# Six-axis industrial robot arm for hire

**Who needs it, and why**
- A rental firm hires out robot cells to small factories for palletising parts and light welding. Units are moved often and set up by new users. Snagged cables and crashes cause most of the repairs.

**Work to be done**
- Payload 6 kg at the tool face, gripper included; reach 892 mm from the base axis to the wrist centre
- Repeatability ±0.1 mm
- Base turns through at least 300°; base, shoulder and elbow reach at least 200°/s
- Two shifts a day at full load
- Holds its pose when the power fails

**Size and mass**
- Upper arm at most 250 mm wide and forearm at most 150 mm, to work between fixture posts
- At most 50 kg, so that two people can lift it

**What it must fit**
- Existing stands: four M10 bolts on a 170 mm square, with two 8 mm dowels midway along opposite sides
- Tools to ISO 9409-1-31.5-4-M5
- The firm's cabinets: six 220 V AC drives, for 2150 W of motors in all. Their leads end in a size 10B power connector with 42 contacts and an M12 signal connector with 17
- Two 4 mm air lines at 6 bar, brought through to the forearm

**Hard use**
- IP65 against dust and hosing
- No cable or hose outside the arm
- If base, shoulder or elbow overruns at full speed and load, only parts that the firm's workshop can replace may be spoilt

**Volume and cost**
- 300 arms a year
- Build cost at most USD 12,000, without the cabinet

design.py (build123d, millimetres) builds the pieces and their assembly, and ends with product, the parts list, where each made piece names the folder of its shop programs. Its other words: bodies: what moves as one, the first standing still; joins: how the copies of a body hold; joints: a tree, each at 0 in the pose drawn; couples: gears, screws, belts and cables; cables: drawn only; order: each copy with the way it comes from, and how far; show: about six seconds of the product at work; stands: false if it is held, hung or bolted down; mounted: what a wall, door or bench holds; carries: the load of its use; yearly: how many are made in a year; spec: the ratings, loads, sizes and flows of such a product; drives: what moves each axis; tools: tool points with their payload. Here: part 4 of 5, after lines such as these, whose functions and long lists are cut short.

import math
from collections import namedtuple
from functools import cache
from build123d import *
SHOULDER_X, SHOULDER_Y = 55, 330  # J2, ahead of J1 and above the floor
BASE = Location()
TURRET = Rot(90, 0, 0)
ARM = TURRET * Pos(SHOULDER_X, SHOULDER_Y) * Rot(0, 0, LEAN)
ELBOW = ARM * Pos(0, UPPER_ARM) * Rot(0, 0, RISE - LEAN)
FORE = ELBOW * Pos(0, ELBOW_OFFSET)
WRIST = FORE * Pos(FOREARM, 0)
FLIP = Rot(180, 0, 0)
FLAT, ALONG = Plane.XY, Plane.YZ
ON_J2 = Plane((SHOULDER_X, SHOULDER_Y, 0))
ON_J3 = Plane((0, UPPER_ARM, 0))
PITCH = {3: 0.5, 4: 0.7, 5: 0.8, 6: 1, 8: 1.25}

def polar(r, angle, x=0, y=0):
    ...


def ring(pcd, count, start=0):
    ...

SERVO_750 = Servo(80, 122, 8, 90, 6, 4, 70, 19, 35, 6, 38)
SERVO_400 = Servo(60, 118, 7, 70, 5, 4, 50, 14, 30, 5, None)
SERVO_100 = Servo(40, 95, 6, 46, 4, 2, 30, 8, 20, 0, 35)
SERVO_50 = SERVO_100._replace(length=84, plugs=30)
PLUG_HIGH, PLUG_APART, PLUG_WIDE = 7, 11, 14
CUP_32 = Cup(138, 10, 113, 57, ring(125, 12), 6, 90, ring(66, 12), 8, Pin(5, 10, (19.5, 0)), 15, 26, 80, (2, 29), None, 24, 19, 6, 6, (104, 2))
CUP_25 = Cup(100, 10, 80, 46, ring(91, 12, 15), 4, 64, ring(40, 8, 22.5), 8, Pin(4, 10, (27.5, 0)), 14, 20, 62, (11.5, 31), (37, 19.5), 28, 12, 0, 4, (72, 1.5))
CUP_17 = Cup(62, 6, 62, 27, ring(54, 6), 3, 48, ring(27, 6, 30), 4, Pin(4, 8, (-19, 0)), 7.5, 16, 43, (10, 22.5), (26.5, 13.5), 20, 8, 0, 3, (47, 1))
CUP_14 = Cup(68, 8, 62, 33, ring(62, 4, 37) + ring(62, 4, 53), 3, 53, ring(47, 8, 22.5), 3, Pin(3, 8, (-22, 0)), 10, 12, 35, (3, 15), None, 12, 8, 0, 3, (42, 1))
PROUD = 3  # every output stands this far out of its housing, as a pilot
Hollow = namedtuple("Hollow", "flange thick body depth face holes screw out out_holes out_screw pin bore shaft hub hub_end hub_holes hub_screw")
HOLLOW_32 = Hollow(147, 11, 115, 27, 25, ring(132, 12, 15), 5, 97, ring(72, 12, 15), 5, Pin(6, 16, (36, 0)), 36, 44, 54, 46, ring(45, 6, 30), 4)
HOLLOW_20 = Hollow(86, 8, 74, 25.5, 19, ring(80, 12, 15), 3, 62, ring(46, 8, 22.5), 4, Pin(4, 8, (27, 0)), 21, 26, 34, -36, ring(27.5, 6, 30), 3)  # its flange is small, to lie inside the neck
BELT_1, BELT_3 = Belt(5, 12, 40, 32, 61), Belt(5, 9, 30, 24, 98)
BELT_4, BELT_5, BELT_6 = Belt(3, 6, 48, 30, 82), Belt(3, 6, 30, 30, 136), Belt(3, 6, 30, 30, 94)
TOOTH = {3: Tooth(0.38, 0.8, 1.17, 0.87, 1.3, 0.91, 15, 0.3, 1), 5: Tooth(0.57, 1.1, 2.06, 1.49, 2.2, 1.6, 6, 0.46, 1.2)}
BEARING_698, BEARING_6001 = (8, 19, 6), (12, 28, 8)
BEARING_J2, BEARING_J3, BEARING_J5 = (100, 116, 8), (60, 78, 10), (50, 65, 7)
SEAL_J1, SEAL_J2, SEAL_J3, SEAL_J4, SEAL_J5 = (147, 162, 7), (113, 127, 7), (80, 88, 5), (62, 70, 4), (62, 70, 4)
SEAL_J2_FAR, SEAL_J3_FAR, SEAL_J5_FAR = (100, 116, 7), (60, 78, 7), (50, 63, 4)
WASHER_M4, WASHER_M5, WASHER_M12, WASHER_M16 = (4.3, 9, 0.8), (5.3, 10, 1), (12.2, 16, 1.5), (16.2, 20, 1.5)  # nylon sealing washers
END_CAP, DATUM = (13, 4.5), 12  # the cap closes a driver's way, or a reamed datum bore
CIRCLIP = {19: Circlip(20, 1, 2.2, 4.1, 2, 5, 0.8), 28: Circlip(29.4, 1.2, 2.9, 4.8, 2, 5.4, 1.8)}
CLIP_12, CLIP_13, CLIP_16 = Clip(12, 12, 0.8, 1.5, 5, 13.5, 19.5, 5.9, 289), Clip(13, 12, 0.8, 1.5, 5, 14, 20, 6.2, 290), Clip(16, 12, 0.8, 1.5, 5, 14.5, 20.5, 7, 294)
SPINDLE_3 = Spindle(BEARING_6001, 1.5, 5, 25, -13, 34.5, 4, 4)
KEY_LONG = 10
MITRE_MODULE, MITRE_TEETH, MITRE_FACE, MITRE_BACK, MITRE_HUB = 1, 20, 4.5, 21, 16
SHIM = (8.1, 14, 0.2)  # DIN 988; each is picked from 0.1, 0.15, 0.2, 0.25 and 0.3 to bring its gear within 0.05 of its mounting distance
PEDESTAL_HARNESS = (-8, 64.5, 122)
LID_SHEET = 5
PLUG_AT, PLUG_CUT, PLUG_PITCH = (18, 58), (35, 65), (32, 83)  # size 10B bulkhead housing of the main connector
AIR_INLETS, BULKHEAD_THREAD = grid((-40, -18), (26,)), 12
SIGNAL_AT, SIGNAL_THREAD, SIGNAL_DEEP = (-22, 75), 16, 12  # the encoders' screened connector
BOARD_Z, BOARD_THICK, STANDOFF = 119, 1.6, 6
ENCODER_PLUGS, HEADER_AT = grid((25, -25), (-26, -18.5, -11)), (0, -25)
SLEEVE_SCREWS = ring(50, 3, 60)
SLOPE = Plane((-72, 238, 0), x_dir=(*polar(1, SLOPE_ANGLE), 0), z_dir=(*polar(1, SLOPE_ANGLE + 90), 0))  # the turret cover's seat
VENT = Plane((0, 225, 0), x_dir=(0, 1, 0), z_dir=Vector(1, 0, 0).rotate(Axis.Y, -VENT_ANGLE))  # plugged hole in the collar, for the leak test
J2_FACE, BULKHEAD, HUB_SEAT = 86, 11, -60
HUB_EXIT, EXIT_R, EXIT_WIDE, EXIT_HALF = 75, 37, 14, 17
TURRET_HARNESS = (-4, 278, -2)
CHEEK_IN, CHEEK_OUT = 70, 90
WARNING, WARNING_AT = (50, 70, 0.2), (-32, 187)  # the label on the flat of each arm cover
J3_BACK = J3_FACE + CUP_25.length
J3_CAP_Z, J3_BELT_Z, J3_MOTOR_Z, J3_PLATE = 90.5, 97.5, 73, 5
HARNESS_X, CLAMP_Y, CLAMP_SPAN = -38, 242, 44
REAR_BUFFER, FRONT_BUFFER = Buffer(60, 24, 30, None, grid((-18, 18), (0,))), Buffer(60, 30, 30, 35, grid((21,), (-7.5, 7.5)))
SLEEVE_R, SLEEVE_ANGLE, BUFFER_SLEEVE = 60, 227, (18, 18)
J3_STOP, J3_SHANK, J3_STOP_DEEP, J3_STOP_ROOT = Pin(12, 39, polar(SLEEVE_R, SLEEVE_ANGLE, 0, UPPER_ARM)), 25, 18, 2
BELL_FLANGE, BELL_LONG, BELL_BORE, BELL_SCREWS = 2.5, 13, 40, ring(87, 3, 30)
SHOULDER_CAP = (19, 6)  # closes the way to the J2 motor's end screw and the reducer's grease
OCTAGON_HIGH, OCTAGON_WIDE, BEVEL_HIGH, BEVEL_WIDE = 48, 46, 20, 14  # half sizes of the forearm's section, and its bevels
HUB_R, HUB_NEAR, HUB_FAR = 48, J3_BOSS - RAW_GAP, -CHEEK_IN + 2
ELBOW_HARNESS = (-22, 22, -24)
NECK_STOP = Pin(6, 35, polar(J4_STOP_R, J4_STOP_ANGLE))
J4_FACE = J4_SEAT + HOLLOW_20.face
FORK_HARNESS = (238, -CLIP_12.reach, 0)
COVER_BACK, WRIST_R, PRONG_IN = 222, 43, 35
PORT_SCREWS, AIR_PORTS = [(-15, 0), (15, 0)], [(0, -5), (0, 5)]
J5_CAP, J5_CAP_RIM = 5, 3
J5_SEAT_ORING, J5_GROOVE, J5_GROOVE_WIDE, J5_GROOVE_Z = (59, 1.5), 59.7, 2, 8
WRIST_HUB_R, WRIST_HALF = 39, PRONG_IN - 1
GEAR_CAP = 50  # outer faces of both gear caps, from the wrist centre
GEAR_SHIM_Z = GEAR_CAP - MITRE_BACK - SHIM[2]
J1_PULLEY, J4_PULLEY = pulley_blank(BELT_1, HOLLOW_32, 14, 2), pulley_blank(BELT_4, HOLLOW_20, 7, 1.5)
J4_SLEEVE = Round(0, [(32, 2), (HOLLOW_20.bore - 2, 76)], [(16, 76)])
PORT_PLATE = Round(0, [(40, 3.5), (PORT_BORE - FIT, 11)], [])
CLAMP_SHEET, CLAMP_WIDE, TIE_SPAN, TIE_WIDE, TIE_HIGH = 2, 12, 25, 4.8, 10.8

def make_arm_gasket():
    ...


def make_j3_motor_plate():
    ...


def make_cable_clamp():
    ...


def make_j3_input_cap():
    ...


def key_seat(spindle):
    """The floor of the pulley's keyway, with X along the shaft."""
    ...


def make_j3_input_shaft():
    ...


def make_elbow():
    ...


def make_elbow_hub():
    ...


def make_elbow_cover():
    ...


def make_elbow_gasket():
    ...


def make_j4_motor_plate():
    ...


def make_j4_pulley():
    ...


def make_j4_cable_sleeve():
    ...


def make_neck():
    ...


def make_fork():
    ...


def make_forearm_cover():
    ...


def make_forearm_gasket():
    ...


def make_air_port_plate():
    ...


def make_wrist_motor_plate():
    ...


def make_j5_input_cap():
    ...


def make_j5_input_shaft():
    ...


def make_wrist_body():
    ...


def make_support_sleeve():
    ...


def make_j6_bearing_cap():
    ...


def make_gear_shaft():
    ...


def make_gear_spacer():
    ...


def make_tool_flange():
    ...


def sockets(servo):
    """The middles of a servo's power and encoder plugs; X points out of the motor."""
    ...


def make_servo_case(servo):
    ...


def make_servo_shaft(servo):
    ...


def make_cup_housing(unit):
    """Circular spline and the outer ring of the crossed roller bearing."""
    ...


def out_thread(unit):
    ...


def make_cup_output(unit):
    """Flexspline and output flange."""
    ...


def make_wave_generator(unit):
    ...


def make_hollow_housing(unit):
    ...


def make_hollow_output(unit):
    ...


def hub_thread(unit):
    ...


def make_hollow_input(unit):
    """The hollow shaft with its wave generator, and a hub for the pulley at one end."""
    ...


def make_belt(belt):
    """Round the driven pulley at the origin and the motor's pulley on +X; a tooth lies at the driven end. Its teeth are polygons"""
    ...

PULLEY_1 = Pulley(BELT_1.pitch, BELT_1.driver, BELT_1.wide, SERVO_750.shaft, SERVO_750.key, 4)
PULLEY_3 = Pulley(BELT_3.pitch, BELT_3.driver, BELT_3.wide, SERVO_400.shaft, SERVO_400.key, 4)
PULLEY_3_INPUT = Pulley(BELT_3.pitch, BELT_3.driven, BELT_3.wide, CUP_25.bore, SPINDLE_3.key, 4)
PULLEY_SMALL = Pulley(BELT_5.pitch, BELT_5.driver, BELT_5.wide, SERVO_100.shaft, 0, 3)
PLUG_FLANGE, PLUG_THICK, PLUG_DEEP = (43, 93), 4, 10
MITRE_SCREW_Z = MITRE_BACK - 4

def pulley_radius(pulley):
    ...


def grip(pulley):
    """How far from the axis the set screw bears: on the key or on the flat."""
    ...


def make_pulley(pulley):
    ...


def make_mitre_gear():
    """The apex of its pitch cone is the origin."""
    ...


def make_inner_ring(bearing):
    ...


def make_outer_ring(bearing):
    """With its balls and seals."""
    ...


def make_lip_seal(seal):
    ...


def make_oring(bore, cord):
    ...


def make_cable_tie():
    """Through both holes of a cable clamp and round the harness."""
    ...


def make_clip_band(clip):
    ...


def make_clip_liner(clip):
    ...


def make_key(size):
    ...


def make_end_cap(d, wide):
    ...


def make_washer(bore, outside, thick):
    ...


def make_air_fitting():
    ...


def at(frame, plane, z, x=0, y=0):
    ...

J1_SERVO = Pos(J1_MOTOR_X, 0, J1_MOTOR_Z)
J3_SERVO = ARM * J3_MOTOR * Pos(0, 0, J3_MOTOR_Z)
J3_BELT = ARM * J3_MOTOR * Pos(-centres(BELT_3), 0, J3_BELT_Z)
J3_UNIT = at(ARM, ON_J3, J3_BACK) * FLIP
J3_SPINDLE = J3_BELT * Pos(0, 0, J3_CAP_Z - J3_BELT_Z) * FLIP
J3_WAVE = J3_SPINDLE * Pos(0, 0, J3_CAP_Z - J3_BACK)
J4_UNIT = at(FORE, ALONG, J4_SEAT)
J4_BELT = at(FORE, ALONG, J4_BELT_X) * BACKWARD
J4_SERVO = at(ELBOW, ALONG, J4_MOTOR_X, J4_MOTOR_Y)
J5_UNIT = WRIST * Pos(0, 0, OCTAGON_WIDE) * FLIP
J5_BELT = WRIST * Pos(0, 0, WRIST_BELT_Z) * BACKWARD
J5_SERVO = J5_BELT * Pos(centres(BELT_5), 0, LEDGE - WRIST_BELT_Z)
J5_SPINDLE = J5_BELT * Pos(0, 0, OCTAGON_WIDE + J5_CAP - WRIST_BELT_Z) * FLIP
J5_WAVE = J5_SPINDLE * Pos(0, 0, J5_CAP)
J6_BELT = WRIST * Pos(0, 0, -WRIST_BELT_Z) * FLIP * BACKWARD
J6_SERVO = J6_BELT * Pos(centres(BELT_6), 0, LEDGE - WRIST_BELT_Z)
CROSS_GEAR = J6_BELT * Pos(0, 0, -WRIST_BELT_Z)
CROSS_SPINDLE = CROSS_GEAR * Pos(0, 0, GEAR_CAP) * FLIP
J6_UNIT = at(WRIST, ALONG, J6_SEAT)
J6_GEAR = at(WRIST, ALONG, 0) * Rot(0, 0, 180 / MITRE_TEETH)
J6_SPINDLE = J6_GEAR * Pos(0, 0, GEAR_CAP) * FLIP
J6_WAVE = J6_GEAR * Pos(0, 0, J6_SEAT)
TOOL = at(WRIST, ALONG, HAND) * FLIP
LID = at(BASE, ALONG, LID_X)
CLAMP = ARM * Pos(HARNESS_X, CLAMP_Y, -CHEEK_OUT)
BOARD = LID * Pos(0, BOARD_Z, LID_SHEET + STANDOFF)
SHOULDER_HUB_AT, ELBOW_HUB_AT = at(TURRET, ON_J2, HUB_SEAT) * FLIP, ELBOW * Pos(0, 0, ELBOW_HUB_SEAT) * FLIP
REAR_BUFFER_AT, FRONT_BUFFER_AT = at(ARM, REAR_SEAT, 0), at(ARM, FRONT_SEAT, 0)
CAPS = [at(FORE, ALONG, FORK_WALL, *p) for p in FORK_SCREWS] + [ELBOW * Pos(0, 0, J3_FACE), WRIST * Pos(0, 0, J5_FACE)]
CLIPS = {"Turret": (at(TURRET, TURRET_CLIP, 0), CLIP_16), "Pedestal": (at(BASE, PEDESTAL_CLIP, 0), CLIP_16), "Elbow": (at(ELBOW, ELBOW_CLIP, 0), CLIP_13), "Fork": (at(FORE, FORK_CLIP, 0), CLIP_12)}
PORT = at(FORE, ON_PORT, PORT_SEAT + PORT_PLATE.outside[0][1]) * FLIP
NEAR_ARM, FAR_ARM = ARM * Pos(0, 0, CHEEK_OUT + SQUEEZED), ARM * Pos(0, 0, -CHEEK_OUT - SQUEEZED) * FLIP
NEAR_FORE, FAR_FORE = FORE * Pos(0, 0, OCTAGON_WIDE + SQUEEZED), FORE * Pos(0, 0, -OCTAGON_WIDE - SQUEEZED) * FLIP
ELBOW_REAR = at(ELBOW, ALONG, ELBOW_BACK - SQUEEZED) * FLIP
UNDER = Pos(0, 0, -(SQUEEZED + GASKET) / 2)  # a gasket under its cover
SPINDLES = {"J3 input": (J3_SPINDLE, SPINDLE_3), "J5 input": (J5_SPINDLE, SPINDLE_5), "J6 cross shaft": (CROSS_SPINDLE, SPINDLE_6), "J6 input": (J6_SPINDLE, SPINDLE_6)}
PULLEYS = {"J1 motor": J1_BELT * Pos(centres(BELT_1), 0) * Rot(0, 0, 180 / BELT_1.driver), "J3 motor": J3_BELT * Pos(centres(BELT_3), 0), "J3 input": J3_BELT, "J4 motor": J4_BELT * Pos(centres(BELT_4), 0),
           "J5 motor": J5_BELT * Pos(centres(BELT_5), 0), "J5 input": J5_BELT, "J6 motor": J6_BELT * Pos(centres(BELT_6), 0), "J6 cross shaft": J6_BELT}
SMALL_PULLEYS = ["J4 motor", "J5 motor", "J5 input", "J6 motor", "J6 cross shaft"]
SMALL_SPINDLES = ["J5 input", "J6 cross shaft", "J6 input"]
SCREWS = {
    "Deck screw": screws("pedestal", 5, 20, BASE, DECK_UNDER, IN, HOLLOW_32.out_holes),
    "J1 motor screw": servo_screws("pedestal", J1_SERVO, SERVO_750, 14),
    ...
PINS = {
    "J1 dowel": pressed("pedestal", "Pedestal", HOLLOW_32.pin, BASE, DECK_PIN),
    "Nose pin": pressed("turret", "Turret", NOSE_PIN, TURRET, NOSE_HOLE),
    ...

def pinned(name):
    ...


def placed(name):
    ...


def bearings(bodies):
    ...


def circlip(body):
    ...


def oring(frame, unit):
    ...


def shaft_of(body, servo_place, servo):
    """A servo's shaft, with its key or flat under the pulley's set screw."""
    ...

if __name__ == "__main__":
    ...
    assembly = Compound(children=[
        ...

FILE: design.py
        *[place * UNDER * make_arm_gasket() for place in (NEAR_ARM, ARM * Pos(0, 0, -CHEEK_OUT))],  # Arm gasket
        CLAMP * Pos(0, 0, -CLAMP_SHEET) * make_cable_clamp(),  # Cable clamp-1
        CLAMP * make_cable_tie(),  # Cable tie-1
        J3_SERVO * make_servo_case(SERVO_400),  # Servo 400 W-1
        J3_SERVO * make_servo_shaft(SERVO_400),  # Servo 400 W rotor-1
        J3_SERVO * make_j3_motor_plate(),  # J3 motor plate-1
        PULLEYS["J3 motor"] * make_pulley(PULLEY_3),  # J3 motor pulley-1
        J3_BELT * make_pulley(PULLEY_3_INPUT),  # J3 pulley-1
        J3_BELT * make_belt(BELT_3),  # J3 belt-1
        at(ARM, ON_J3, J3_CAP_Z) * FLIP * make_j3_input_cap(),  # J3 input cap-1
        J3_SPINDLE * make_j3_input_shaft(),  # J3 input shaft-1
        at(J3_SPINDLE, key_seat(SPINDLE_3), 0) * make_key(SPINDLE_3.key),  # J3 key-1
        *[place * make_inner_ring(BEARING_6001) for place in bearings(["J3 input"])],  # Bearing 6001 inner ring
        *[place * make_outer_ring(BEARING_6001) for place in bearings(["J3 input"])],  # Bearing 6001 outer ring
        circlip("J3 input"),  # Circlip 28-1
        J3_UNIT * make_cup_housing(CUP_25),  # J3 circular spline-1
        ELBOW * Pos(0, 0, J3_BACK) * FLIP * make_cup_output(CUP_25),  # J3 flexspline-1
        J3_WAVE * make_wave_generator(CUP_25),  # J3 wave generator-1
        oring(J3_UNIT, CUP_25),  # J3 O-ring-1
        ELBOW * make_elbow(),  # Elbow-1
        ELBOW_HUB_AT * make_elbow_hub(),  # Elbow hub-1
        CLIPS["Elbow"][0] * make_clip_band(CLIP_13),  # P-clip band-1
        CLIPS["Elbow"][0] * make_clip_liner(CLIP_13),  # P-clip liner-1
        CLIPS["Fork"][0] * make_clip_band(CLIP_12),  # Small P-clip band-1
        CLIPS["Fork"][0] * make_clip_liner(CLIP_12),  # Small P-clip liner-1
        ELBOW * Pos(0, 0, HUB_NEAR) * FLIP * make_lip_seal(SEAL_J3),  # J3 seal-1
        ELBOW_REAR * make_elbow_cover(),  # Elbow cover-1
        ELBOW_REAR * UNDER * make_elbow_gasket(),  # Elbow gasket-1
        *[place * make_servo_case(SERVO_100) for place in (J4_SERVO, J5_SERVO)],  # Servo 100 W
        *[shaft_of(body, place, SERVO_100) for body, place in (("J4 motor", J4_SERVO), ("J5 motor", J5_SERVO))],  # Servo 100 W rotor
        J4_SERVO * make_j4_motor_plate(),  # J4 motor plate-1
        *[PULLEYS[body] * make_pulley(PULLEY_SMALL) for body in SMALL_PULLEYS],  # Small pulley
        J4_BELT * Pos(0, 0, -J4_PULLEY.outside[0][1] / 2) * make_j4_pulley(),  # J4 pulley-1
        J4_BELT * make_belt(BELT_4),  # J4 belt-1
        J4_UNIT * make_hollow_housing(HOLLOW_20),  # J4 circular spline-1
        J4_UNIT * make_hollow_output(HOLLOW_20),  # J4 flexspline-1
        J4_UNIT * make_hollow_input(HOLLOW_20),  # J4 wave generator-1
        at(FORE, ALONG, J4_FACE + J4_SLEEVE.outside[0][1]) * FLIP * make_j4_cable_sleeve(),  # J4 cable sleeve-1
        FORE * make_neck(),  # Neck-1
        J4_UNIT * Pos(0, 0, HOLLOW_20.face - PROUD - SEAL_J4[2]) * make_lip_seal(SEAL_J4),  # J4 seal-1
        FORE * make_fork(),  # Fork-1
        *[place * Pos(0, 0, -END_CAP[1]) * make_end_cap(*END_CAP) for place in CAPS],  # End cap
        *[place * make_forearm_cover() for place in (NEAR_FORE, FAR_FORE)],  # Forearm cover
        *[place * UNDER * make_forearm_gasket() for place in (NEAR_FORE, FAR_FORE)],  # Forearm gasket
        PORT * make_air_port_plate(),  # Air port plate-1
        *[PORT * Pos(*p, PORT_PLATE.outside[-1][1]) * make_air_fitting() for p in AIR_PORTS],  # Air fitting
        J6_SERVO * make_servo_case(SERVO_50),  # Servo 50 W-1
        J6_SERVO * make_servo_shaft(SERVO_50),  # Servo 50 W rotor-1
        *[place * make_wrist_motor_plate() for place in (J5_SERVO, J6_SERVO)],  # Wrist motor plate
        J5_BELT * make_belt(BELT_5),  # J5 belt-1
        J6_BELT * make_belt(BELT_6),  # J6 belt-1
        J5_UNIT * Pos(0, 0, -J5_CAP) * make_j5_input_cap(),  # J5 input cap-1
        J5_SPINDLE * make_j5_input_shaft(),  # J5 input shaft-1
        *[place * make_inner_ring(BEARING_698) for place in bearings(SMALL_SPINDLES)],  # Bearing 698 inner ring
        *[place * make_outer_ring(BEARING_698) for place in bearings(SMALL_SPINDLES)],  # Bearing 698 outer ring
        *[circlip(body) for body in SMALL_SPINDLES],  # Circlip 19
        J5_UNIT * make_cup_housing(CUP_17),  # J5 circular spline-1
        J5_UNIT * make_cup_output(CUP_17),  # J5 flexspline-1
        J5_WAVE * make_wave_generator(CUP_17),  # J5 wave generator-1
        oring(J5_UNIT, CUP_17),  # J5 O-ring-1
        J5_UNIT * Pos(0, 0, J5_GROOVE_Z) * make_oring(*J5_SEAT_ORING),  # J5 seat O-ring-1
        WRIST * make_wrist_body(),  # Wrist body-1
        WRIST * Pos(0, 0, WRIST_HALF) * FLIP * make_lip_seal(SEAL_J5),  # J5 seal-1
        WRIST * Pos(0, 0, -PRONG_IN) * FLIP * make_lip_seal(SEAL_J5_FAR),  # J5 sleeve seal-1
        WRIST * Pos(0, 0, -OCTAGON_WIDE) * make_inner_ring(BEARING_J5),  # J5 bearing inner ring-1
        WRIST * Pos(0, 0, -OCTAGON_WIDE) * make_outer_ring(BEARING_J5),  # J5 bearing outer ring-1
        WRIST * Pos(0, 0, -GEAR_CAP) * make_support_sleeve(),  # Support sleeve-1
        J6_SPINDLE * make_j6_bearing_cap(),  # J6 bearing cap-1
        *[place * make_gear_shaft() for place in (CROSS_SPINDLE, J6_SPINDLE)],  # Gear shaft
        *[place * make_mitre_gear() for place in (CROSS_GEAR, J6_GEAR)],  # Mitre gear
        *[place * make_gear_spacer() for place in (CROSS_SPINDLE, J6_SPINDLE)],  # Gear spacer
        *[place * Pos(0, 0, GEAR_SHIM_Z) * make_washer(*SHIM) for place in (CROSS_SPINDLE, J6_SPINDLE)],  # Gear shim
        J6_UNIT * make_cup_housing(CUP_14),  # J6 circular spline-1
        J6_UNIT * make_cup_output(CUP_14),  # J6 flexspline-1
        J6_WAVE * make_wave_generator(CUP_14),  # J6 wave generator-1
        oring(J6_UNIT, CUP_14),  # J6 O-ring-1
        TOOL * make_tool_flange(),  # Tool flange-1
        pinned("J1 dowel"),  # J1 dowel-1
        pinned("Nose pin"),  # Nose pin-1
        pinned("J2 dowel"),  # J2 dowel-1
        pinned("J3 dowel"),  # J3 dowel-1
        pinned("J4 dowel"),  # J4 dowel-1
        pinned("Neck stop pin"),  # Neck stop pin-1
        pinned("Fork dowel"),  # Fork dowel-1
        pinned("J5 dowel"),  # J5 dowel-1
        pinned("J6 cap dowel"),  # J6 cap dowel-1
        pinned("J6 dowel"),  # J6 dowel-1
        *placed("Deck screw"),  # Deck screw
        *placed("J1 motor screw"),  # J1 motor screw
        *placed("J1 plate screw"),  # J1 plate screw
        *placed("Bottom screw"),  # Bottom screw
        *placed("Lid screw"),  # Lid screw
        *placed("Connector screw"),  # Connector screw
        *placed("Earth screw"),  # Earth screw
        *placed("Bonding screw"),  # Bonding screw
        *placed("Harness screw"),  # Harness screw
        *placed("Board screw"),  # Board screw
        *placed("J1 pulley screw"),  # J1 pulley screw
        *placed("J1 motor set screw"),  # J1 motor set screw
        *placed("J1 flange screw"),  # J1 flange screw
        *placed("Sleeve screw"),  # Sleeve screw
        *placed("Turret clip screw"),  # Turret clip screw
        *placed("Collar screw"),  # Collar screw
        *placed("Turret cover screw"),  # Turret cover screw
        *placed("Collar plug screw"),  # Collar plug screw
        *placed("J2 flange screw"),  # J2 flange screw
        *placed("J2 motor screw"),  # J2 motor screw
        *placed("Hub screw"),  # Hub screw
        *placed("Liner screw"),  # Liner screw
        *placed("J2 shaft screw"),  # J2 shaft screw
        *placed("J2 output screw"),  # J2 output screw
        *placed("J3 flange screw"),  # J3 flange screw
        *placed("J3 motor screw"),  # J3 motor screw
        *placed("J3 plate screw"),  # J3 plate screw
        *placed("Cheek screw"),  # Cheek screw
        *placed("Clamp screw"),  # Clamp screw
        *placed("Elbow liner screw"),  # Elbow liner screw
        *placed("Rear buffer screw"),  # Rear buffer screw
        *placed("Front buffer screw"),  # Front buffer screw
        *placed("Belt cover screw"),  # Belt cover screw
        *placed("Cable cover screw"),  # Cable cover screw
        *placed("J3 motor set screw"),  # J3 motor set screw
        *placed("J3 input set screw"),  # J3 input set screw
        *placed("J3 shaft screw"),  # J3 shaft screw
        *placed("J3 output screw"),  # J3 output screw
        *placed("Elbow hub screw"),  # Elbow hub screw
        *placed("Elbow clip screw"),  # Elbow clip screw
        *placed("J4 flange screw"),  # J4 flange screw
        *placed("J4 motor screw"),  # J4 motor screw
        *placed("J4 plate screw"),  # J4 plate screw
        *placed("Elbow cover screw"),  # Elbow cover screw
        *placed("J4 pulley screw"),  # J4 pulley screw
        *placed("J4 output screw"),  # J4 output screw
        *placed("Fork screw"),  # Fork screw
        *placed("Fork clip screw"),  # Fork clip screw
        *placed("J5 reducer screw"),  # J5 reducer screw
        *placed("J5 cap screw"),  # J5 cap screw
        *placed("J5 motor screw"),  # J5 motor screw
        *placed("J6 motor screw"),  # J6 motor screw
        *placed("J5 plate screw"),  # J5 plate screw
        *placed("J6 plate screw"),  # J6 plate screw
        *placed("J5 cover screw"),  # J5 cover screw
        *placed("J6 cover screw"),  # J6 cover screw
        *placed("Port screw"),  # Port screw
        *placed("J5 shaft screw"),  # J5 shaft screw
        *placed("J5 output screw"),  # J5 output screw
        *placed("Support screw"),  # Support screw
        *placed("J6 flange screw"),  # J6 flange screw
        *placed("J6 shaft screw"),  # J6 shaft screw
        *placed("Cross gear set screw"),  # Cross gear set screw
        *placed("J6 gear set screw"),  # J6 gear set screw
        *placed("Tool flange screw"),  # Tool flange screw
        *placed("J4 motor set screw"),  # J4 motor set screw
        *placed("J5 motor set screw"),  # J5 motor set screw
        *placed("J5 input set screw"),  # J5 input set screw
        *placed("J6 motor set screw"),  # J6 motor set screw
        *placed("J6 cross shaft set screw"),  # J6 cross shaft set screw
    ])


# ================================================================ product
GREY = "#cbcccd paint"
NEAR, FAR, ABOVE, BELOW, BEHIND = [0, -1, 0], [0, 1, 0], [0, 0, 1], [0, 0, -1], [-1, 0, 0]


def spot(frame, *point):
    return [round(v, 3) for v in (frame * Pos(*point)).position]


def way(frame, *direction):
    return [round(v, 5) for v in ((frame * Pos(*direction)).position - frame.position).normalized()]


def copies(name, count=None):
    return [f"{name}-{k + 1}" for k in range(count or len(SCREWS[name].places))]


def one(*names):
    return [f"{name}-1" for name in names]


def made(name, material, finish):
    return {name: {"folder": name.lower().replace(" ", "_"), "material": material, "finish": finish}}


def bought(what, material, finish, grams, **more):
    return {"bought": what, "material": material, "finish": finish, "grams": grams, **more}


def threads(size, points, mouth, end, male=False, pitch=None):
    return [{"male": male, "d": size, "pitch": pitch or PITCH[size], "from": [x, y, mouth], "to": [x, y, end]} for x, y in points]


def side_thread(size, z, mouth, end):
    return [{"male": False, "d": size, "pitch": PITCH[size], "from": [mouth, 0, z], "to": [end, 0, z]}]


def servo_entries(watts, servo, torque, grams):
    what = f"AC servo motor {watts} W 220 V, {servo.frame} frame, {torque} N m, with 24 V brake and 17-bit absolute encoder, which also reads the winding's thermal protector"
    tapped = threads(CUP_32.end_screw, [(0, 0)], servo.reach, servo.reach - 14) if servo is SERVO_750 else []
    return {f"Servo {watts} W": bought(what, "aluminium", "black paint", 0.78 * grams), f"Servo {watts} W rotor": bought(what, "steel", "bright steel", 0.22 * grams, threads=tapped)}


def reducer_entries(axis, what, unit, grams, finish="grey steel"):
    hollow = isinstance(unit, Hollow)
    face = unit.face if hollow else unit.length
    back = threads(3, SLEEVE_SCREWS, -unit.depth, 6 - unit.depth) if unit is HOLLOW_32 else threads(unit.screw, unit.holes, 0, unit.thick) if unit is CUP_17 else []
    return {f"{axis} circular spline": bought(what, "alloy steel", finish, 0.62 * grams, threads=back),
            f"{axis} flexspline": bought(what, "bearing steel", "bright steel", 0.26 * grams, threads=threads(unit.out_screw, unit.out_holes, face, face - out_thread(unit))),
            f"{axis} wave generator": bought(what, "alloy steel", "bright steel", 0.12 * grams, threads=threads(unit.hub_screw, unit.hub_holes, *hub_thread(unit)) if hollow else [])}


def pulley_entry(pulley, grams):
    what = f"timing pulley HTD {pulley.pitch}M, {pulley.teeth} teeth, {pulley.wide} mm belt, bore {pulley.bore}" + (", keyway" if pulley.key else " with a flat")
    return bought(what, "aluminium", "aluminium", grams, threads=side_thread(pulley.screw, 0, pulley_radius(pulley) - TOOTH[pulley.pitch].deep, grip(pulley)))


def belt_entry(belt, grams):
    return bought(f"timing belt HTD {belt.pitch}M, {belt.wide} wide, endless, {belt.pitch * belt.teeth} long, {belt.teeth} teeth", "rubber", "black rubber", grams, flexible=True)


def seal_entry(seal, grams):
    return bought("rotary shaft seal {} x {} x {}, nbr".format(*seal), "rubber NBR", "black rubber", grams)


def bearing_entries(axis, bearing, grams):
    what = "thin section bearing {} x {} x {}, sealed, C3".format(*bearing)
    return {f"{axis} bearing {name} ring": bought(what, "bearing steel", "ground steel", part * grams) for name, part in (("inner", 0.4), ("outer", 0.6))}


def clip_entries(name, clip, band, liner):
    what = f"P-clip {clip.d} mm, band {clip.wide} wide, rubber-lined steel, M{clip.screw}"
    return {f"{name} band": bought(what, "zinc steel", "zinc steel", band), f"{name} liner": bought(what, "rubber", "black rubber", liner, flexible=True)}

def buffer_entries(name, buffer, grams, plate_grams):
    text = f"polyurethane {name.lower()} {buffer.long} x {buffer.wide} x {buffer.high}, 95 Shore A, light grey, bonded to a steel plate with two holes"
    return {name: bought(text, "polyurethane rubber", GREY.replace("paint", "plastic"), grams), f"{name} plate": bought(text, "zinc steel", "zinc steel", plate_grams)}


def pin_entry(pin):
    if pin is NECK_STOP:
        return bought(f"parallel pin ISO 2338 {pin.d} m6 x {pin.long}, stainless steel A2, unhardened", "stainless steel 304", "stainless steel", 7.8)
    if pin.d < 10:
        return {"bought": f"ISO2338 {pin.d}x{pin.long}"}
    return bought(f"hardened dowel pin {pin.d} m6 x {pin.long}, steel, ISO 8734", "hardened steel, 60 HRC", "ground steel", round(0.00616 * pin.d**2 * pin.long, 1))


OUTSIDE_SCREWS = ("cover screw", "Lid", "Collar", "Port", "Connector", "Bottom", "J4 flange", "J6 flange", "Hub screw", "Elbow hub screw")
PIECES = {}
# Every casting that carries load comes from the foundry in the T6 temper.
for name in ("Pedestal", "Turret", "Upper arm", "Support cheek", "Belt cover", "Cable cover", "Elbow", "Elbow cover", "Neck", "Fork", "Forearm cover", "Wrist body"):
    PIECES |= made(name, "aluminium A356", GREY)
for name in ("Bottom plate", "Connector lid", "Turret cover", "Collar plate"):
    PIECES |= made(name, "aluminium 5052-H32", GREY)
for name in ("Shoulder hub", "Elbow hub", "J1 pulley", "J4 pulley", "J3 input cap", "J5 input cap", "J6 bearing cap", "Support sleeve", "Air port plate"):
    PIECES |= made(name, "aluminium 6061-T6", "aluminium")
for name in ("J1 motor plate", "J3 motor plate", "J4 motor plate", "Wrist motor plate", "Cable clamp"):
    PIECES |= made(name, "mild steel S235", "zinc steel")
for name in ("J3 input shaft", "J5 input shaft", "Gear shaft"):
    PIECES |= made(name, "alloy steel 42CrMo4", "ground steel")
for name in ("Bottom gasket", "Lid gasket", "Turret gasket", "Arm gasket", "Elbow gasket", "Forearm gasket"):
    PIECES |= made(name, "rubber NBR", "dark grey rubber")
for name in ("J1 cable sleeve", "J4 cable sleeve", "Hub liner", "Elbow liner"):
    PIECES |= made(name, "acetal (POM)", "white plastic")
for name in ("Stop pin", "J3 stop pin"):
    PIECES |= made(name, "stainless steel 304", "stainless steel")
PIECES |= made("Gear spacer", "steel C45", "bright steel")
PIECES |= made("Tool flange", "steel C45", "blackened steel") | made("Junction board", "FR4", "green plastic")
PIECES |= {
    **servo_entries(750, SERVO_750, 2.39, 2600), **servo_entries(400, SERVO_400, 1.27, 1450), **servo_entries(100, SERVO_100, 0.32, 600), **servo_entries(50, SERVO_50, 0.16, 480),
    **reducer_entries("J1", "strain wave reducer, size 32, short body, 36 mm hollow shaft with its hub on the output side, 80:1, 118 N m", HOLLOW_32, 4100),
    **reducer_entries("J2", "strain wave reducer, high-torque cup unit 32 with Oldham coupling, 120 to 1, 178 N m", CUP_32, 3200),
    **reducer_entries("J3", "strain wave reducer, high-torque cup unit 25 with Oldham coupling, 80 to 1, 82 N m", CUP_25, 1400),
    **reducer_entries("J4", "strain wave reducer, size 20, 21 mm hollow shaft with a pulley hub, 86 mm flange with a stop lug, 50:1, 25 N m, output bearing for 187 N m", HOLLOW_20, 1300),
    **reducer_entries("J5", "strain wave reducer, flat cup unit 17 with Oldham coupling and a grooved pilot, 80 to 1, 15 N m", CUP_17, 460),
    **reducer_entries("J6", "strain wave reducer, cup unit 14 with Oldham coupling, 50 to 1, 5.4 N m", CUP_14, 490, "black paint"),
    "J1 motor pulley": pulley_entry(PULLEY_1, 65), "J3 motor pulley": pulley_entry(PULLEY_3, 30), "J3 pulley": pulley_entry(PULLEY_3_INPUT, 50), "Small pulley": pulley_entry(PULLEY_SMALL, 14),
    "J1 belt": belt_entry(BELT_1, 14), "J3 belt": belt_entry(BELT_3, 17), "J4 belt": belt_entry(BELT_4, 3.5), "J5 belt": belt_entry(BELT_5, 5.5), "J6 belt": belt_entry(BELT_6, 4),
    "Mitre gear": bought("mitre gear module 1, 20 teeth, bore 8 with a flat, hardened", "steel", "blackened steel", 18, threads=side_thread(3, MITRE_SCREW_Z, MITRE_HUB / 2, grip(PULLEY_SMALL))),
    "Gear shim": bought("shim ring 8 x 14 x 0.2, steel, DIN 988", "steel", "bright steel", 0.16),
    "J3 key": bought(f"parallel key DIN6885 A {SPINDLE_3.key} x {SPINDLE_3.key} x {KEY_LONG}, steel C45", "steel C45", "bright steel", 1.15),
    "Output washer": bought("plain washer ISO 7092 M8, 8.4 x 15 x 1.6, hardened, 300 HV", "hardened steel", "blackened steel", 1.5),
    **buffer_entries("Buffer", REAR_BUFFER, 42, 33), **buffer_entries("Crowned buffer", FRONT_BUFFER, 44, 41),
    "Buffer sleeve": bought("polyurethane buffer sleeve {} x {} x {}, 90 Shore A".format(J3_STOP.d, *BUFFER_SLEEVE), "polyurethane rubber", "black rubber", 3.1),
    **clip_entries("Small P-clip", CLIP_12, 5.7, 1.3), **clip_entries("P-clip", CLIP_13, 6, 1.4), **clip_entries("Large P-clip", CLIP_16, 6.8, 1.7),
    **{name: pin_entry(entry.pin) for name, entry in PINS.items()},
    **bearing_entries("J2", BEARING_J2, 130), **bearing_entries("J3", BEARING_J3, 105), **bearing_entries("J5", BEARING_J5, 52),
    **{f"Bearing {size} {name} ring": {"bought": f"BEARING {size}"} for size in (698, 6001) for name in ("inner", "outer")},
    **{f"Circlip {bore}": bought(f"bore circlip DIN 472 {bore} x {clip.thick}, groove {clip.groove} x {clip.thick + 0.1:.1f}", "spring steel", "blackened steel", clip.grams) for bore, clip in CIRCLIP.items()},
    "J1 seal": seal_entry(SEAL_J1, 40), "J2 seal": seal_entry(SEAL_J2, 30), "J2 hub seal": seal_entry(SEAL_J2_FAR, 30), "J3 seal": seal_entry(SEAL_J3, 9),
    "J3 journal seal": seal_entry(SEAL_J3_FAR, 22), "J4 seal": seal_entry(SEAL_J4, 6), "J5 seal": seal_entry(SEAL_J5, 6), "J5 sleeve seal": seal_entry(SEAL_J5_FAR, 5),
    **{f"{axis} O-ring": {"bought": "ORING {}x{}".format(*unit.oring)} for axis, unit in (("J2", CUP_32), ("J3", CUP_25), ("J5", CUP_17), ("J6", CUP_14))},
    "J5 seat O-ring": {"bought": "ORING {}x{}".format(*J5_SEAT_ORING)},
    "End cap": bought("sealing end cap {} x {}, rubber-covered steel".format(*END_CAP), "rubber NBR", "dark grey rubber", 1.2),
    "Shoulder cap": bought("sealing end cap {} x {}, rubber-covered steel".format(*SHOULDER_CAP), "rubber NBR", "dark grey rubber", 3),
    "Connector gasket": bought("flange gasket for a size 10B bulkhead housing, nbr", "rubber NBR", "black rubber", 2),
    "Connector washer": {"bought": "NYLON M4"}, "Plug washer": {"bought": "NYLON M5"},
    "Air inlet washer": bought("flat sealing ring 12 x 16 x 1.5, nylon", "PA6", "white plastic", 0.2),
    "Earth washer": bought("serrated lock washer DIN 6798 A 5.3", "stainless spring steel 301", "stainless steel", 0.25),
    "Warning label": bought("self-adhesive warning label {} x {}, printed vinyl: do not reach under the arm unless it is propped".format(*WARNING), "pvc", "yellow plastic", 0.9),
    "Earth terminal": bought("crimp ring terminal M5, blue, 1.5-2.5 mm2", "copper, tinned", "tin", 0.76),
    "Earth terminal sleeve": bought("crimp ring terminal M5, blue, 1.5-2.5 mm2", "pvc", "blue plastic", 0.09),
    "Cable tie": bought(f"cable tie {TIE_WIDE} x 200, nylon, 220 N", "PA6", "black plastic", 1.45, flexible=True),
    "Signal connector": bought("circular connector M12 A, 17 pins, screened, panel, front mount M16 x 1.5, 30 V, 1.5 A, IP67", "brass", "nickel", 22, threads=threads(SIGNAL_THREAD, [(0, 0)], 0, -SIGNAL_DEEP, True, 1.5)),
    "Signal connector nut": bought("earthing lock nut M16 x 1.5", "brass", "nickel", 5, threads=threads(SIGNAL_THREAD, [(0, 0)], 0, 4, pitch=1.5)),
    "Signal connector washer": bought("flat sealing ring 16 x 20 x 1.5, nylon", "PA6", "white plastic", 0.2),
    "Main connector": bought("heavy-duty connector, size 10B bulkhead housing, 42 contacts and earth, 250 V 10 A, IP65", "aluminium", "grey paint", 160),
    "Air inlet": bought("push-in bulkhead union 4 mm tube, M12 x 1, 10 bar", "brass", "brass", 16, threads=threads(BULKHEAD_THREAD, [(0, 0)], 0, -13, True, 1)),
    "Air inlet nut": bought("panel nut M12 x 1", "brass", "brass", 4, threads=threads(BULKHEAD_THREAD, [(0, 0)], 0, 4, pitch=1)),
    "Air fitting": bought("miniature round push-in fitting, 8 mm body, M5, 4 mm tube, 10 bar", "brass", "nickel", 3, threads=threads(5, [(0, 0)], 0, -4, True)),
    "Standoff": bought("hexagon standoff M3 x 6, male and female", "brass", "brass", 1.2, threads=threads(3, [(0, 0)], 0, -LID_SHEET, True) + threads(3, [(0, 0)], STANDOFF, 0.8)),
    **{name: {"bought": f"{s.standard} M{s.size}x{s.length}", "finish": "stainless steel" if any(word in name for word in OUTSIDE_SCREWS) else "blackened steel"} for name, s in SCREWS.items()},
}

SMALL_INNER, SMALL_OUTER = copies("Bearing 698 inner ring", 6), copies("Bearing 698 outer ring", 6)
OUTPUT_WASHERS = copies("Output washer", len(CUP_32.out_holes) + len(CUP_25.out_holes))
J2_WASHERS, J3_WASHERS = OUTPUT_WASHERS[:len(CUP_32.out_holes)], OUTPUT_WASHERS[len(CUP_32.out_holes):]
*END_CAPS, ELBOW_CAP, WRIST_CAP = copies("End cap", len(CAPS))
BODIES = {
    "pedestal": one("Pedestal", "J1 flexspline", "J1 belt"),
    "J1 input": one("J1 wave generator", "J1 pulley"),
    "J1 motor": one("Servo 750 W rotor", "J1 motor pulley"),
    "turret": one("Turret", "J1 circular spline", "J1 cable sleeve", "Turret cover", "Turret gasket", "Collar plate", "Plug washer", "Large P-clip band", "Large P-clip liner", "J2 circular spline", "J2 O-ring",
                  "Shoulder hub", "Hub liner", "J2 bearing inner ring") + ["Servo 750 W-2"],
    "J2 motor": ["Servo 750 W rotor-2", "J2 wave generator-1"],
    "upper arm": one("Upper arm", "Shoulder cap", "Support cheek", "J2 flexspline", "J2 seal", "J2 hub seal", "J2 bearing outer ring", "J3 journal seal", "J3 bearing outer ring", "Belt cover", "Cable cover", "Servo 400 W", "J3 motor plate",
                     "J3 belt", "J3 input cap", "Circlip 28", "J3 circular spline", "J3 O-ring", "J3 stop pin", "Buffer sleeve", "Elbow liner", "Cable clamp", "Cable tie",
                     "Buffer", "Buffer plate", "Crowned buffer", "Crowned buffer plate")
    + J2_WASHERS + [c for name in ("Arm gasket", "Bearing 6001 outer ring", "Warning label") for c in copies(name, 2)],
    "J3 motor": one("Servo 400 W rotor", "J3 motor pulley"),
    "J3 input": one("J3 input shaft", "J3 key", "J3 pulley", "J3 wave generator") + copies("Bearing 6001 inner ring", 2),
    "elbow": one("Elbow", "Elbow hub", "J3 flexspline", "J3 seal", "J3 bearing inner ring", "Elbow cover", "Elbow gasket", "P-clip band", "P-clip liner", "Servo 100 W", "J4 motor plate", "J4 belt", "J4 circular spline",
                 "J4 seal") + [ELBOW_CAP, *J3_WASHERS],
    "J4 motor": one("Servo 100 W rotor", "Small pulley"),
    "J4 input": one("J4 wave generator", "J4 pulley"),
    "forearm": one("Neck", "Fork", "J4 flexspline", "J4 cable sleeve", "Air port plate", "Servo 50 W", "J5 belt", "J6 belt", "J5 input cap", "J5 circular spline", "J5 O-ring", "J5 seat O-ring", "J5 sleeve seal", "J5 bearing outer ring", "Circlip 19")
    + ["Servo 100 W-2", "Small P-clip band-1", "Small P-clip liner-1", *END_CAPS] + [c for name in ("Forearm cover", "Forearm gasket", "Air fitting", "Wrist motor plate", "Bearing 698 outer ring") for c in copies(name, 2)],
    "J5 motor": ["Servo 100 W rotor-2", "Small pulley-2"],
    "J5 input": one("J5 input shaft", "J5 wave generator") + ["Small pulley-3", *SMALL_INNER[:2]],
    "J6 motor": ["Servo 50 W rotor-1", "Small pulley-4"],
    "wrist": one("Wrist body", "J5 flexspline", "J5 seal", "J5 bearing inner ring", "Support sleeve", "J6 bearing cap", "J6 circular spline", "J6 O-ring") + ["Circlip 19-2", "Circlip 19-3", WRIST_CAP, *SMALL_OUTER[2:]],
    "J6 cross shaft": ["Gear shaft-1", "Gear spacer-1", "Gear shim-1", "Mitre gear-1", "Small pulley-5", *SMALL_INNER[2:4]],
    "J6 input": ["Gear shaft-2", "Gear spacer-2", "Gear shim-2", "Mitre gear-2", "J6 wave generator-1", *SMALL_INNER[4:]],
    "flange": one("Tool flange", "J6 flexspline"),
}
for name, entry in SCREWS.items():
    BODIES[entry.body] += copies(name)
for name, entry in PINS.items():
    BODIES[entry.body] += one(name)

# Lip seals and end caps are sold oversize on their rubber, and are drawn as fitted
PRESSED = [("J1 seal-1", "Pedestal-1"), ("J2 seal-1", "Upper arm-1"), ("J3 seal-1", "Elbow-1"), ("J4 seal-1", "J4 circular spline-1"), ("J5 seal-1", "Wrist body-1"), ("Shoulder cap-1", "Upper arm-1"),
           ("Stop pin-1", "Pedestal-1"), ("Buffer sleeve-1", "J3 stop pin-1"), (ELBOW_CAP, "Elbow-1"), (WRIST_CAP, "Wrist body-1"),
           *[(c, "Support cheek-1") for c in one("J2 hub seal", "J2 bearing outer ring", "J3 journal seal", "J3 bearing outer ring", "J3 stop pin")],
           *[(c, "Fork-1") for c in one("J5 sleeve seal", "J5 bearing outer ring") + END_CAPS],
           *[one(name, entry.host) for name, entry in PINS.items()],
           *[(c, "J3 input shaft-1") for c in copies("Bearing 6001 inner ring", 2)],
           *zip(SMALL_INNER, 2 * ["J5 input shaft-1"] + 2 * ["Gear shaft-1"] + 2 * ["Gear shaft-2"])]
BONDED = [one(name, f"{name} plate") for name in ("Buffer", "Crowned buffer")]  # by their maker
BONDED += zip(copies("Warning label", 2), one("Belt cover", "Cable cover"))
SNAPPED = [("Circlip 28-1", "J3 input cap-1"), *zip(copies("Circlip 19", 3), one("J5 input cap", "Support sleeve", "J6 bearing cap"))]
AHEAD, ASTERN = way(FORE, 1, 0, 0), way(FORE, -1, 0, 0)


def hinge(name, on, moves, frame, axis, limits=None):
    return {"name": name, "type": "hinge", "on": on, "moves": moves, "at": spot(frame, 0, 0, 0), "axis": axis, **({"range": limits} if limits else {})}


def rotor(body, on, frame, axis):
    return hinge(body, on, body, frame, axis)


def reduction(axis, body, ratio, output="flexspline"):
    return {"follows": body, "drive": axis, "ratio": ratio, "between": one(f"{axis} wave generator", f"{axis} {output}"), "unit": True}


def belted(axis, driven, pulleys):
    return {"follows": f"{axis} motor", "drive": driven, "between": pulleys, "belt": f"{axis} belt-1"}


def drive(axis, servo, copy, rated, peak, speed, **more):
    return {"joint": axis, "by": [f"Servo {servo} W-{copy}", f"Servo {servo} W rotor-{copy}"], "rated": rated, "peak": peak, "speed": speed, "brake": True, **more}


def put(what, source=None, travel=80):
    names = [n if n[0] == "@" or n.rpartition("-")[2].isdigit() else f"{n}-1" for n in ([what] if isinstance(what, str) else what)]
    return {"put": names, "from": source, "travel": travel} if source else {"put": names}


def fasten(name, travel=60):
    return put(copies(name), way(SCREWS[name].places[0], 0, 0, 1), travel)


def press(name):
    return put(name, way(PINS[name].place, 0, 0, 1), 60)


def gear_steps(copy, screw, source):
    return [put(f"{name}-{copy}", source) for name in ("Gear spacer", "Gear shim", "Mitre gear")] + [fasten(screw)]


def group(name, *steps):
    return {"group": name, "steps": list(steps)}


def wind(axis):  # a belt is endless: it is slipped on with the motor's pulley, and tightened by sliding the motor's plate
    return {"put": [f"{axis} belt-1"], "in_place": "wound"}


def unit_of(axis):
    return [f"{axis} circular spline", f"{axis} flexspline", f"{axis} wave generator"]


def motor_group(axis, watts, copy, plate, pulley, frame):
    front = way(frame, 0, 0, 1)
    return group(f"{axis} motor", put([f"Servo {watts} W-{copy}", f"Servo {watts} W rotor-{copy}"]), put(plate, front), fasten(f"{axis} motor screw", 140), put(pulley, front), fasten(f"{axis} motor set screw"))


def spindle_steps(body, shaft_copy, cap_copy, size, first, clip_copy):
    """The shaft takes its two bearings, goes into its cap and is held by the circlip."""
    frame = SPINDLES[body][0]
    outward, inward = way(frame, 0, 0, -1), way(frame, 0, 0, 1)
    rings = [[f"Bearing {size} {name} ring-{first + k}" for name in ("inner", "outer")] for k in (0, 1)]
    return [put(shaft_copy), put(rings[0], outward), put(rings[1], inward), put(cap_copy, outward), put(clip_copy, inward)]


def terminal(copy):
    return [f"Earth terminal-{copy}", f"Earth terminal sleeve-{copy}"]


def buffer_steps(name, place, screw):
    return [put(one(name, f"{name} plate"), way(place, 0, 0, 1)), fasten(screw)]


def closed(cover_copy, gasket_copy, screw, source):
    return [put(gasket_copy, source), put(cover_copy, source), fasten(screw)]


# The harness has no steps here: its leads are threaded with their contacts crimped on, and get their plug housings before the clips, ties and covers go on
# The J4 belt is laid in first: the motor's pulley goes through its slack loop, and the reducer's pulley, which has no flanges, comes last.
# Every thread gets anaerobic locker, which also seals those that go through a wall (standoffs, J2 motor screws, liner screws). Fixed metal faces that
# the weather reaches (reducer flanges and outputs, hubs, cheek, neck, port plate, tool flange) get flange sealant. Neither is drawn
ORDER = [
    put("Pedestal"), put("Stop pin", ABOVE), press("J1 dowel"), put("J1 seal", ABOVE),
    group("J1 reducer", put(unit_of("J1")), put("J1 cable sleeve", ABOVE, 120), fasten("Sleeve screw")),
    group("turret", put("Turret"), press("Nose pin"), put("@J1 reducer", BELOW), fasten("J1 flange screw", 100)),
    put("@turret", ABOVE, 120), fasten("Deck screw", 220), put("J1 pulley", BELOW, 200), fasten("J1 pulley screw", 200),
    motor_group("J1", 750, 1, "J1 motor plate", "J1 motor pulley", J1_SERVO), put("@J1 motor", BELOW, 200), fasten("J1 plate screw", 180), wind("J1"),
    put(terminal(1), BELOW, 180), put(terminal(2), BELOW, 180), fasten("Earth screw", 180),
    group("J2 reducer", put(unit_of("J2")), put("J2 O-ring", FAR)), put("@J2 reducer", NEAR, 100), fasten("J2 flange screw", 110),
    put(["Servo 750 W-2", "Servo 750 W rotor-2"], FAR, 180), fasten("J2 motor screw", 160), fasten("J2 shaft screw", 80),
    group("hub", put("Shoulder hub"), put("Hub liner", NEAR), fasten("Liner screw")), put("@hub", FAR), fasten("Hub screw"),
    group("J3 reducer", *spindle_steps("J3 input", "J3 input shaft", "J3 input cap", 6001, 1, "Circlip 28"), put("J3 key", way(J3_SPINDLE, 1, 0, 0)), put("J3 pulley", NEAR), fasten("J3 input set screw"),
          put("J3 O-ring", FAR), put(unit_of("J3"), FAR), fasten("J3 shaft screw")),
    motor_group("J3", 400, 1, "J3 motor plate", "J3 motor pulley", J3_SERVO),
    group("upper arm", put("Upper arm"), press("J2 dowel"), put("J2 seal", FAR, 180),
          *buffer_steps("Buffer", REAR_BUFFER_AT, "Rear buffer screw"), *buffer_steps("Crowned buffer", FRONT_BUFFER_AT, "Front buffer screw"),
          put("@J3 reducer", NEAR), fasten("J3 flange screw"), put("@J3 motor", NEAR, 160), fasten("J3 plate screw"), wind("J3")),
    put("@upper arm", NEAR, 200), put(J2_WASHERS, NEAR), fasten("J2 output screw"), put("Shoulder cap", NEAR),
    group("elbow", put("Elbow"), press("J3 dowel"), put(ELBOW_CAP, NEAR), put("J3 seal", NEAR)), put("@elbow", FAR, 160), put(J3_WASHERS, FAR, 180), fasten("J3 output screw", 180),
    put("Elbow hub", FAR), fasten("Elbow hub screw"),
    motor_group("J4", 100, 1, "J4 motor plate", "Small pulley-1", J4_SERVO), put("@J4 motor", ASTERN, 160), fasten("J4 plate screw", 140), wind("J4"),
    group("J4 reducer", put(unit_of("J4")), put("J4 seal", AHEAD), put("J4 pulley", ASTERN), fasten("J4 pulley screw")), put("@J4 reducer", AHEAD, 120), fasten("J4 flange screw"),
    group("cheek", put("Support cheek"), put(["J2 bearing inner ring", "J2 bearing outer ring"], NEAR), put(["J3 bearing inner ring", "J3 bearing outer ring"], NEAR), put(["J2 hub seal", "J3 journal seal"], NEAR),
          put("J3 stop pin", NEAR), put("Buffer sleeve", NEAR)),
    put("@cheek", FAR), fasten("Cheek screw"), put("Elbow liner", FAR), fasten("Elbow liner screw"),
    group("neck", put("Neck"), press("J4 dowel"), press("Neck stop pin"), press("Fork dowel"), put("J4 cable sleeve", ASTERN)),
    put("@neck", AHEAD, 120), fasten("J4 output screw", 120), put("Fork", AHEAD), fasten("Fork screw", 340), put(END_CAPS, AHEAD, 130),
    group("wrist", put("Wrist body"), put("J5 seal", NEAR), press("J5 dowel"), press("J6 cap dowel"), put(WRIST_CAP, NEAR)), put("@wrist", AHEAD, 100),
    group("J5 reducer", *spindle_steps("J5 input", "J5 input shaft", "J5 input cap", 698, 1, "Circlip 19"), put("Small pulley-3", NEAR), fasten("J5 input set screw"),
          put("J5 O-ring", FAR), put(unit_of("J5"), FAR), fasten("J5 shaft screw"), fasten("J5 reducer screw"), put("J5 seat O-ring", FAR)),
    put("@J5 reducer", NEAR), fasten("J5 cap screw"), fasten("J5 output screw", 110),
    put("J5 sleeve seal", FAR), put(["J5 bearing inner ring", "J5 bearing outer ring"], FAR),
    group("cross shaft", *spindle_steps("J6 cross shaft", "Gear shaft-1", "Support sleeve", 698, 3, "Circlip 19-2"), *gear_steps(1, "Cross gear set screw", NEAR), put("Small pulley-5", FAR), fasten("J6 cross shaft set screw")),
    put("@cross shaft", FAR), fasten("Support screw"),
    group("J6 reducer", *spindle_steps("J6 input", "Gear shaft-2", "J6 bearing cap", 698, 5, "Circlip 19-3"), *gear_steps(2, "J6 gear set screw", ASTERN),
          put("J6 O-ring", AHEAD), put(unit_of("J6"), AHEAD), fasten("J6 shaft screw")),
    put("@J6 reducer", AHEAD), fasten("J6 flange screw"), group("tool flange", put("Tool flange"), press("J6 dowel")), put("@tool flange", AHEAD), fasten("Tool flange screw"),
    motor_group("J5", 100, 2, "Wrist motor plate-1", "Small pulley-2", J5_SERVO), put("@J5 motor", NEAR, 140), fasten("J5 plate screw"), wind("J5"),
    motor_group("J6", 50, 1, "Wrist motor plate-2", "Small pulley-4", J6_SERVO), put("@J6 motor", FAR, 140), fasten("J6 plate screw"), wind("J6"),
    group("air ports", put("Air port plate"), put(copies("Air fitting", 2), way(PORT, 0, 0, 1))), put("@air ports", way(PORT, 0, 0, -1)), fasten("Port screw"),
    put("Cable clamp", FAR), fasten("Clamp screw"), {"put": one("Cable tie"), "in_place": "threaded"},
    {"put": ["Large P-clip band-2", "Large P-clip liner-2"], "path": [[0, 0, -50], [30, -55, 0], [0, 0, -100]]}, fasten("Harness screw", 160),
    {"put": one("Large P-clip band", "Large P-clip liner"), "path": [[-18, 0, 0], [0, -8, 0], [-80, 0, 0]]}, fasten("Turret clip screw", 100),
    put(["P-clip band-1", "P-clip liner-1"], ASTERN), fasten("Elbow clip screw", 80),
    {"put": one("Small P-clip band", "Small P-clip liner"), "path": [[16 * v for v in AHEAD], [80 * v for v in NEAR]]}, fasten("Fork clip screw", 80),
    group("lid", put("Connector lid"), put("Connector gasket", BEHIND), put("Main connector", BEHIND), put(copies("Connector washer", 4), BEHIND), fasten("Connector screw"),
          put(copies("Air inlet washer", 2), BEHIND), put(copies("Air inlet", 2), BEHIND), put(copies("Air inlet nut", 2), [1, 0, 0]),
          put("Signal connector washer", BEHIND), put("Signal connector", BEHIND), put("Signal connector nut", [1, 0, 0]),
          put("Earth washer", [1, 0, 0]), put(terminal(3), [1, 0, 0]), fasten("Bonding screw"),
          put(copies("Standoff", 4), [1, 0, 0]), put("Junction board", [1, 0, 0]), fasten("Board screw")),
    *closed("@lid", "Lid gasket", "Lid screw", BEHIND),
    *closed("Bottom plate", "Bottom gasket", "Bottom screw", BELOW),
    *closed("Turret cover", "Turret gasket", "Turret cover screw", way(at(TURRET, SLOPE, 0), 0, 0, 1)),
    put("Collar plate", NEAR), fasten("Collar screw"), put("Plug washer", way(at(TURRET, VENT, 0), 0, 0, 1)), fasten("Collar plug screw"),
    *closed("Elbow cover", "Elbow gasket", "Elbow cover screw", ASTERN),
    *closed("Belt cover", "Arm gasket-1", "Belt cover screw", NEAR), *closed("Cable cover", "Arm gasket-2", "Cable cover screw", FAR),
    put("Warning label-1", NEAR), put("Warning label-2", FAR),
    *closed("Forearm cover-1", "Forearm gasket-1", "J5 cover screw", NEAR), *closed("Forearm cover-2", "Forearm gasket-2", "J6 cover screw", FAR),
]

# Everything comes from the controller's cabinet, where its fuses are. The main connector (250 V, 10 A a contact) has 36 of its 42 contacts in use:
#   six servo drivers on 220 V AC, 3 kVA, three contacts to each motor; their current limits keep each reducer within its peak torque:
#     7.5 A (J1), 9.6 A (J2), 5.6 A (J3), 2.1 A (J4), 1.8 A (J5), 2 A (J6)
#   24 V DC, 2.5 A, an output and a return to each spring-applied brake; the cabinet's stop circuit cuts the drivers and these outputs on two channels
#   earth, by a contact and a core to each motor and so to the link that carries it, and from the connector's frame by a 2.5 mm2 lead to a screw of its own in the pedestal;
#     a second 2.5 mm2 lead bonds the lid to the pedestal, over a toothed washer on a spot that is kept free of paint
# The screened signal connector (30 V, 1.5 A a contact) has 16 of its 17 in use, by ribbon to the junction board:
#   5 V DC, 0.9 A, on two contacts each way and through a fuse, and one RS-485 pair to each encoder, which also reports its motor's thermal protector
#   the board earths the six screens through its standoffs and the lid; its two 3.6 V cells keep the turn counts, and are changed one at a time with the mains off
# The harness has no sheathed cable, which would be too stiff in torsion. Each line is a soft braided sleeve with loose, fine-stranded ETFE wires in it, 1.5 mm or thinner:
#   power: three phases, earth and the brake's pair (sleeve 5 mm, 0.5 mm2 on J1 to J3; 4.5 mm, 0.3 mm2 beyond)
#   encoder: two twisted pairs and the cells' pair, under a spiral screen (sleeve 4 mm)
# The screwed plugs grip the sleeves. Two 4 mm polyurethane air tubes, 6 bar, run from the lid to the forearm.
# The harness is gripped on both sides of every joint that it crosses, so no plug takes a joint's movement, and it is greased in between:
#   J1: 473 mm or more, down the axis and round a bow, twist by 360 degrees a metre at most between the clips of turret and pedestal; the fold behind the clip lets the lid be drawn out
#   J2: it lies in an S, with bends of 8.5 sleeve diameters or more, between the liner's window and the arm's clamp, and is 8 mm or more longer there than the way round the motor at either limit
#   J3: it bends over the elbow's liner and twists, between the arm's clamp and the elbow's clip; its bow leaves 25 mm of slack at either limit
#   J4: 510 mm or more lie between the clips of elbow and fork, most of them in two coils in the neck, which wind and unwind
AIR = 7  # the air tubes count as a seventh axis; of each pair of lines, 0 is the power line and 1 the encoder line
LANE, LAYERS = 4.7, (-CHEEK_OUT - 8.3, -CHEEK_OUT - 4)  # places under the arm's clamp
# Places in the clips of turret, elbow and fork, which squeeze the sleeves.
RISING = dict(zip([(2, 0), (3, 0), (4, 0), (2, 1), (7, 0), (7, 1), (6, 0), (6, 1), (5, 0), (5, 1), (4, 1), (3, 1)], ring(5, 3, 60) + ring(11.4, 9, 60)))
ONWARD = {(5, 0): (0, 0)} | dict(zip([(4, 0), (7, 0), (7, 1), (5, 1), (6, 1), (6, 0), (4, 1)], ring(8.4, 7, -64)))
LAST = dict(zip([(7, 0), (7, 1), (5, 1), (6, 1), (6, 0), (5, 0)], ring(7.4, 6, -30)))
# The corners of the rear and the front lane at J2, and of the other bundles' middle lines.
J2_BOW = [(-38, 32), (-80, 46), (-70, 153), (-33, 188), (-46, 219)], [(-4, 73), (-64, 88), (-49, 147), (3, 178), (-25, 225)]
J1_BOW = [(0, 0, 228), (0, 0, 26), (78, -46, 26), (80, 29, 129), (42, *PEDESTAL_HARNESS[1:])]
LID_FOLD = [(-46, *PEDESTAL_HARNESS[1:]), (-46, 68, 76), (40, 68, 76), (40, 62, 30), (-70, 48, 30), (-108, 38, 32)]
J2_LEADS = [(-14, 320, 13), (-4, 322, 2)]  # where the J2 motor's own two lines turn back to its plugs
J3_BOW = [(-52, 280), (-66, 320), (-44, 366), (8, 366)]
COIL = [(108, 0, 0), (130, 21, 150), *[(135 + 3.1 * k, 31, 220 + 60 * k) for k in range(10)], (174, 24, 102), (198, CLIP_12.reach, 180)]  # along the forearm, radius, angle


def corner(body, frame, *point):
    return body, (frame * Pos(*point)).position


def shift(frame, *point):
    return (frame * Pos(*point)).position - frame.position


def headings(corners):
    """The way into each corner and the way out of it."""
    legs = [(b[1] - a[1]).normalized() for a, b in zip(corners, corners[1:])]
    return list(zip(legs[:1] + legs, legs + legs[-1:]))


def abreast(corners, offset):
    """The corners of a line that keeps its place in a bundle through all of the bundle's bends."""
    line = []
    for (body, here), (into, onward) in zip(corners, headings(corners)):
        mitre = offset - into * offset.dot(into + onward) / into.dot(into + onward)
        offset = mitre - onward * mitre.dot(onward)
        line.append((body, here + mitre))
    return line


def cable(d, finish, corners):
    """Straight runs between the corners, joined by the widest bends that fit, up to ten diameters."""
    turns, through = headings(corners), []
    shares = [math.tan(math.radians(into.get_angle(onward) / 2)) for into, onward in turns]
    fits = [((b[1] - a[1]).length - 0.5) / max(first + second, 0.001) for a, b, first, second in zip(corners, corners[1:], shares, shares[1:])]
    for k, ((body, here), (into, onward)) in enumerate(zip(corners, turns)):
        reach = shares[k] * min(10 * d, *fits[max(k - 1, 0):k + 1])
        if reach < 1:
            through.append((body, here, (into + onward).normalized()))
        else:
            middle = [(body, here + (onward - into).normalized() * reach * (math.hypot(1, shares[k]) - 1) / shares[k], (into + onward).normalized())]
            through += [(body, here - into * reach, into), *middle * (shares[k] > 0.4), (body, here + onward * reach, onward)]
    return {"d": d, "finish": finish, "through": [[body, [round(v, 2) for v in point], [round(v, 3) for v in heading]] for body, point, heading in through]}


def plug(body, frame, servo, socket, run, side=0):
    """The last run of a lead: into the top of its plug, or into one side."""
    outlet, heading = Vector(0, side * PLUG_WIDE / 2) if side else Vector(PLUG_HIGH / 2, 0), Vector(0, side) if side else Vector(1, 0)
    return [corner(body, frame * sockets(servo)[socket], *(outlet + heading * out)) for out in (run, 0)]


def in_pedestal(*points):
    return [corner("pedestal", BASE, *p) for p in points]


def from_lid(axis, layer):
    """The first run of a line, out of the lid or the junction board."""
    if axis == AIR:
        return [corner("pedestal", LID, *AIR_INLETS[layer], out) for out in (13 - WASHER_M12[2], 30)]
    if layer:
        return [corner("pedestal", BOARD, *ENCODER_PLUGS[axis - 1], BOARD_THICK + out) for out in (5, 19)]
    return [corner("pedestal", LID, PLUG_AT[0] + 8, 78 - 8 * axis, out) for out in (PLUG_DEEP, 24)]


def through_j1(axis, layer):
    """Round the fold, through the pedestal's clip, round the bow, up the sleeve and through the turret's clip."""
    (x, y, z), half, (u, v) = TURRET_HARNESS, CLIP_16.wide / 2, RISING[axis, layer]
    down = [corner("turret", TURRET, x, y + up, z) for up in (half, -half, -18)] + [corner("turret", BASE, *J1_BOW[0])] + in_pedestal(*J1_BOW[1:])
    down += [corner("pedestal", Pos(out, 0), *PEDESTAL_HARNESS) for out in (half, -half)] + in_pedestal(*LID_FOLD)
    return abreast(down, shift(TURRET, u, 0, v))[-1 if layer or axis == AIR else -2::-1]


def through_j2(axis, layer):
    """Round the J2 motor, out of the liner's window, and in an S to the arm's clamp."""
    lane, deep, hub = 5 - axis, LAYERS[layer], TURRET * Location(ON_J2)
    angle, r = HUB_EXIT - 6 - 7 * lane + 2 * layer, EXIT_R + 3 - 2.5 * layer
    u, v = RISING[axis, layer]
    x, _, z = TURRET_HARNESS
    path = [corner("turret", TURRET, x + u / 2, SHOULDER_Y + 12, z + v), corner("turret", hub, *polar(60 - 0.5 * u, 128 - 3 * lane), z - 36 + 0.5 * v)]
    path += [corner("turret", hub, *polar(r + 1, angle + 6), HUB_SEAT + 8), corner("turret", hub, *polar(r, angle), HUB_SEAT - 14), corner("turret", hub, *polar(r - 2, angle), deep)]
    path += [corner("upper arm", ARM * Pos(0, 0, deep), *(Vector(rear) * (2 - lane) + Vector(front) * (2 + lane)) / 4) for rear, front in zip(*J2_BOW)]
    return path + [corner("upper arm", ARM, HARNESS_X + LANE * lane, CLAMP_Y + along, deep) for along in (-3, 3)]


def through_j3(axis, layer):
    """From the arm's clamp over the liner and through the elbow's clip, and on through J4 and the coils to the fork's clip."""
    (x, y, z), half, deep = ELBOW_HARNESS, CLIP_13.wide / 2, -CHEEK_OUT - BELL_FLANGE - 7
    offsets = [shift(ELBOW, *places.get((axis, layer), (0, 0))) for places in (ONWARD, LAST)]
    back = [corner("elbow", ELBOW, x, y, z - out) for out in (half, 15)] + [corner("upper arm", ARM, *p, deep) for p in J3_BOW[::-1]]
    near = [corner("elbow", ELBOW, x, y, z + out) for out in (half, 25)] + [corner("elbow", FORE, along, 0, 0) for along in (8, 24)]
    far = [corner("forearm", FORE, along, *polar(r, angle)) for along, r, angle in COIL] + [corner("forearm", FORE * Pos(out, 0), *FORK_HARNESS) for out in (-half, half)]
    path = [corner("upper arm", ARM, HARNESS_X + LANE * (5 - axis), CLAMP_Y + 18, LAYERS[layer])] + abreast(back, offsets[0])[-2::-1]
    return path + abreast(near, offsets[0])[:1] if axis == 4 else path + abreast(near, offsets[0])[:-1] + abreast(near + far, offsets[1])[len(near) - 1:]
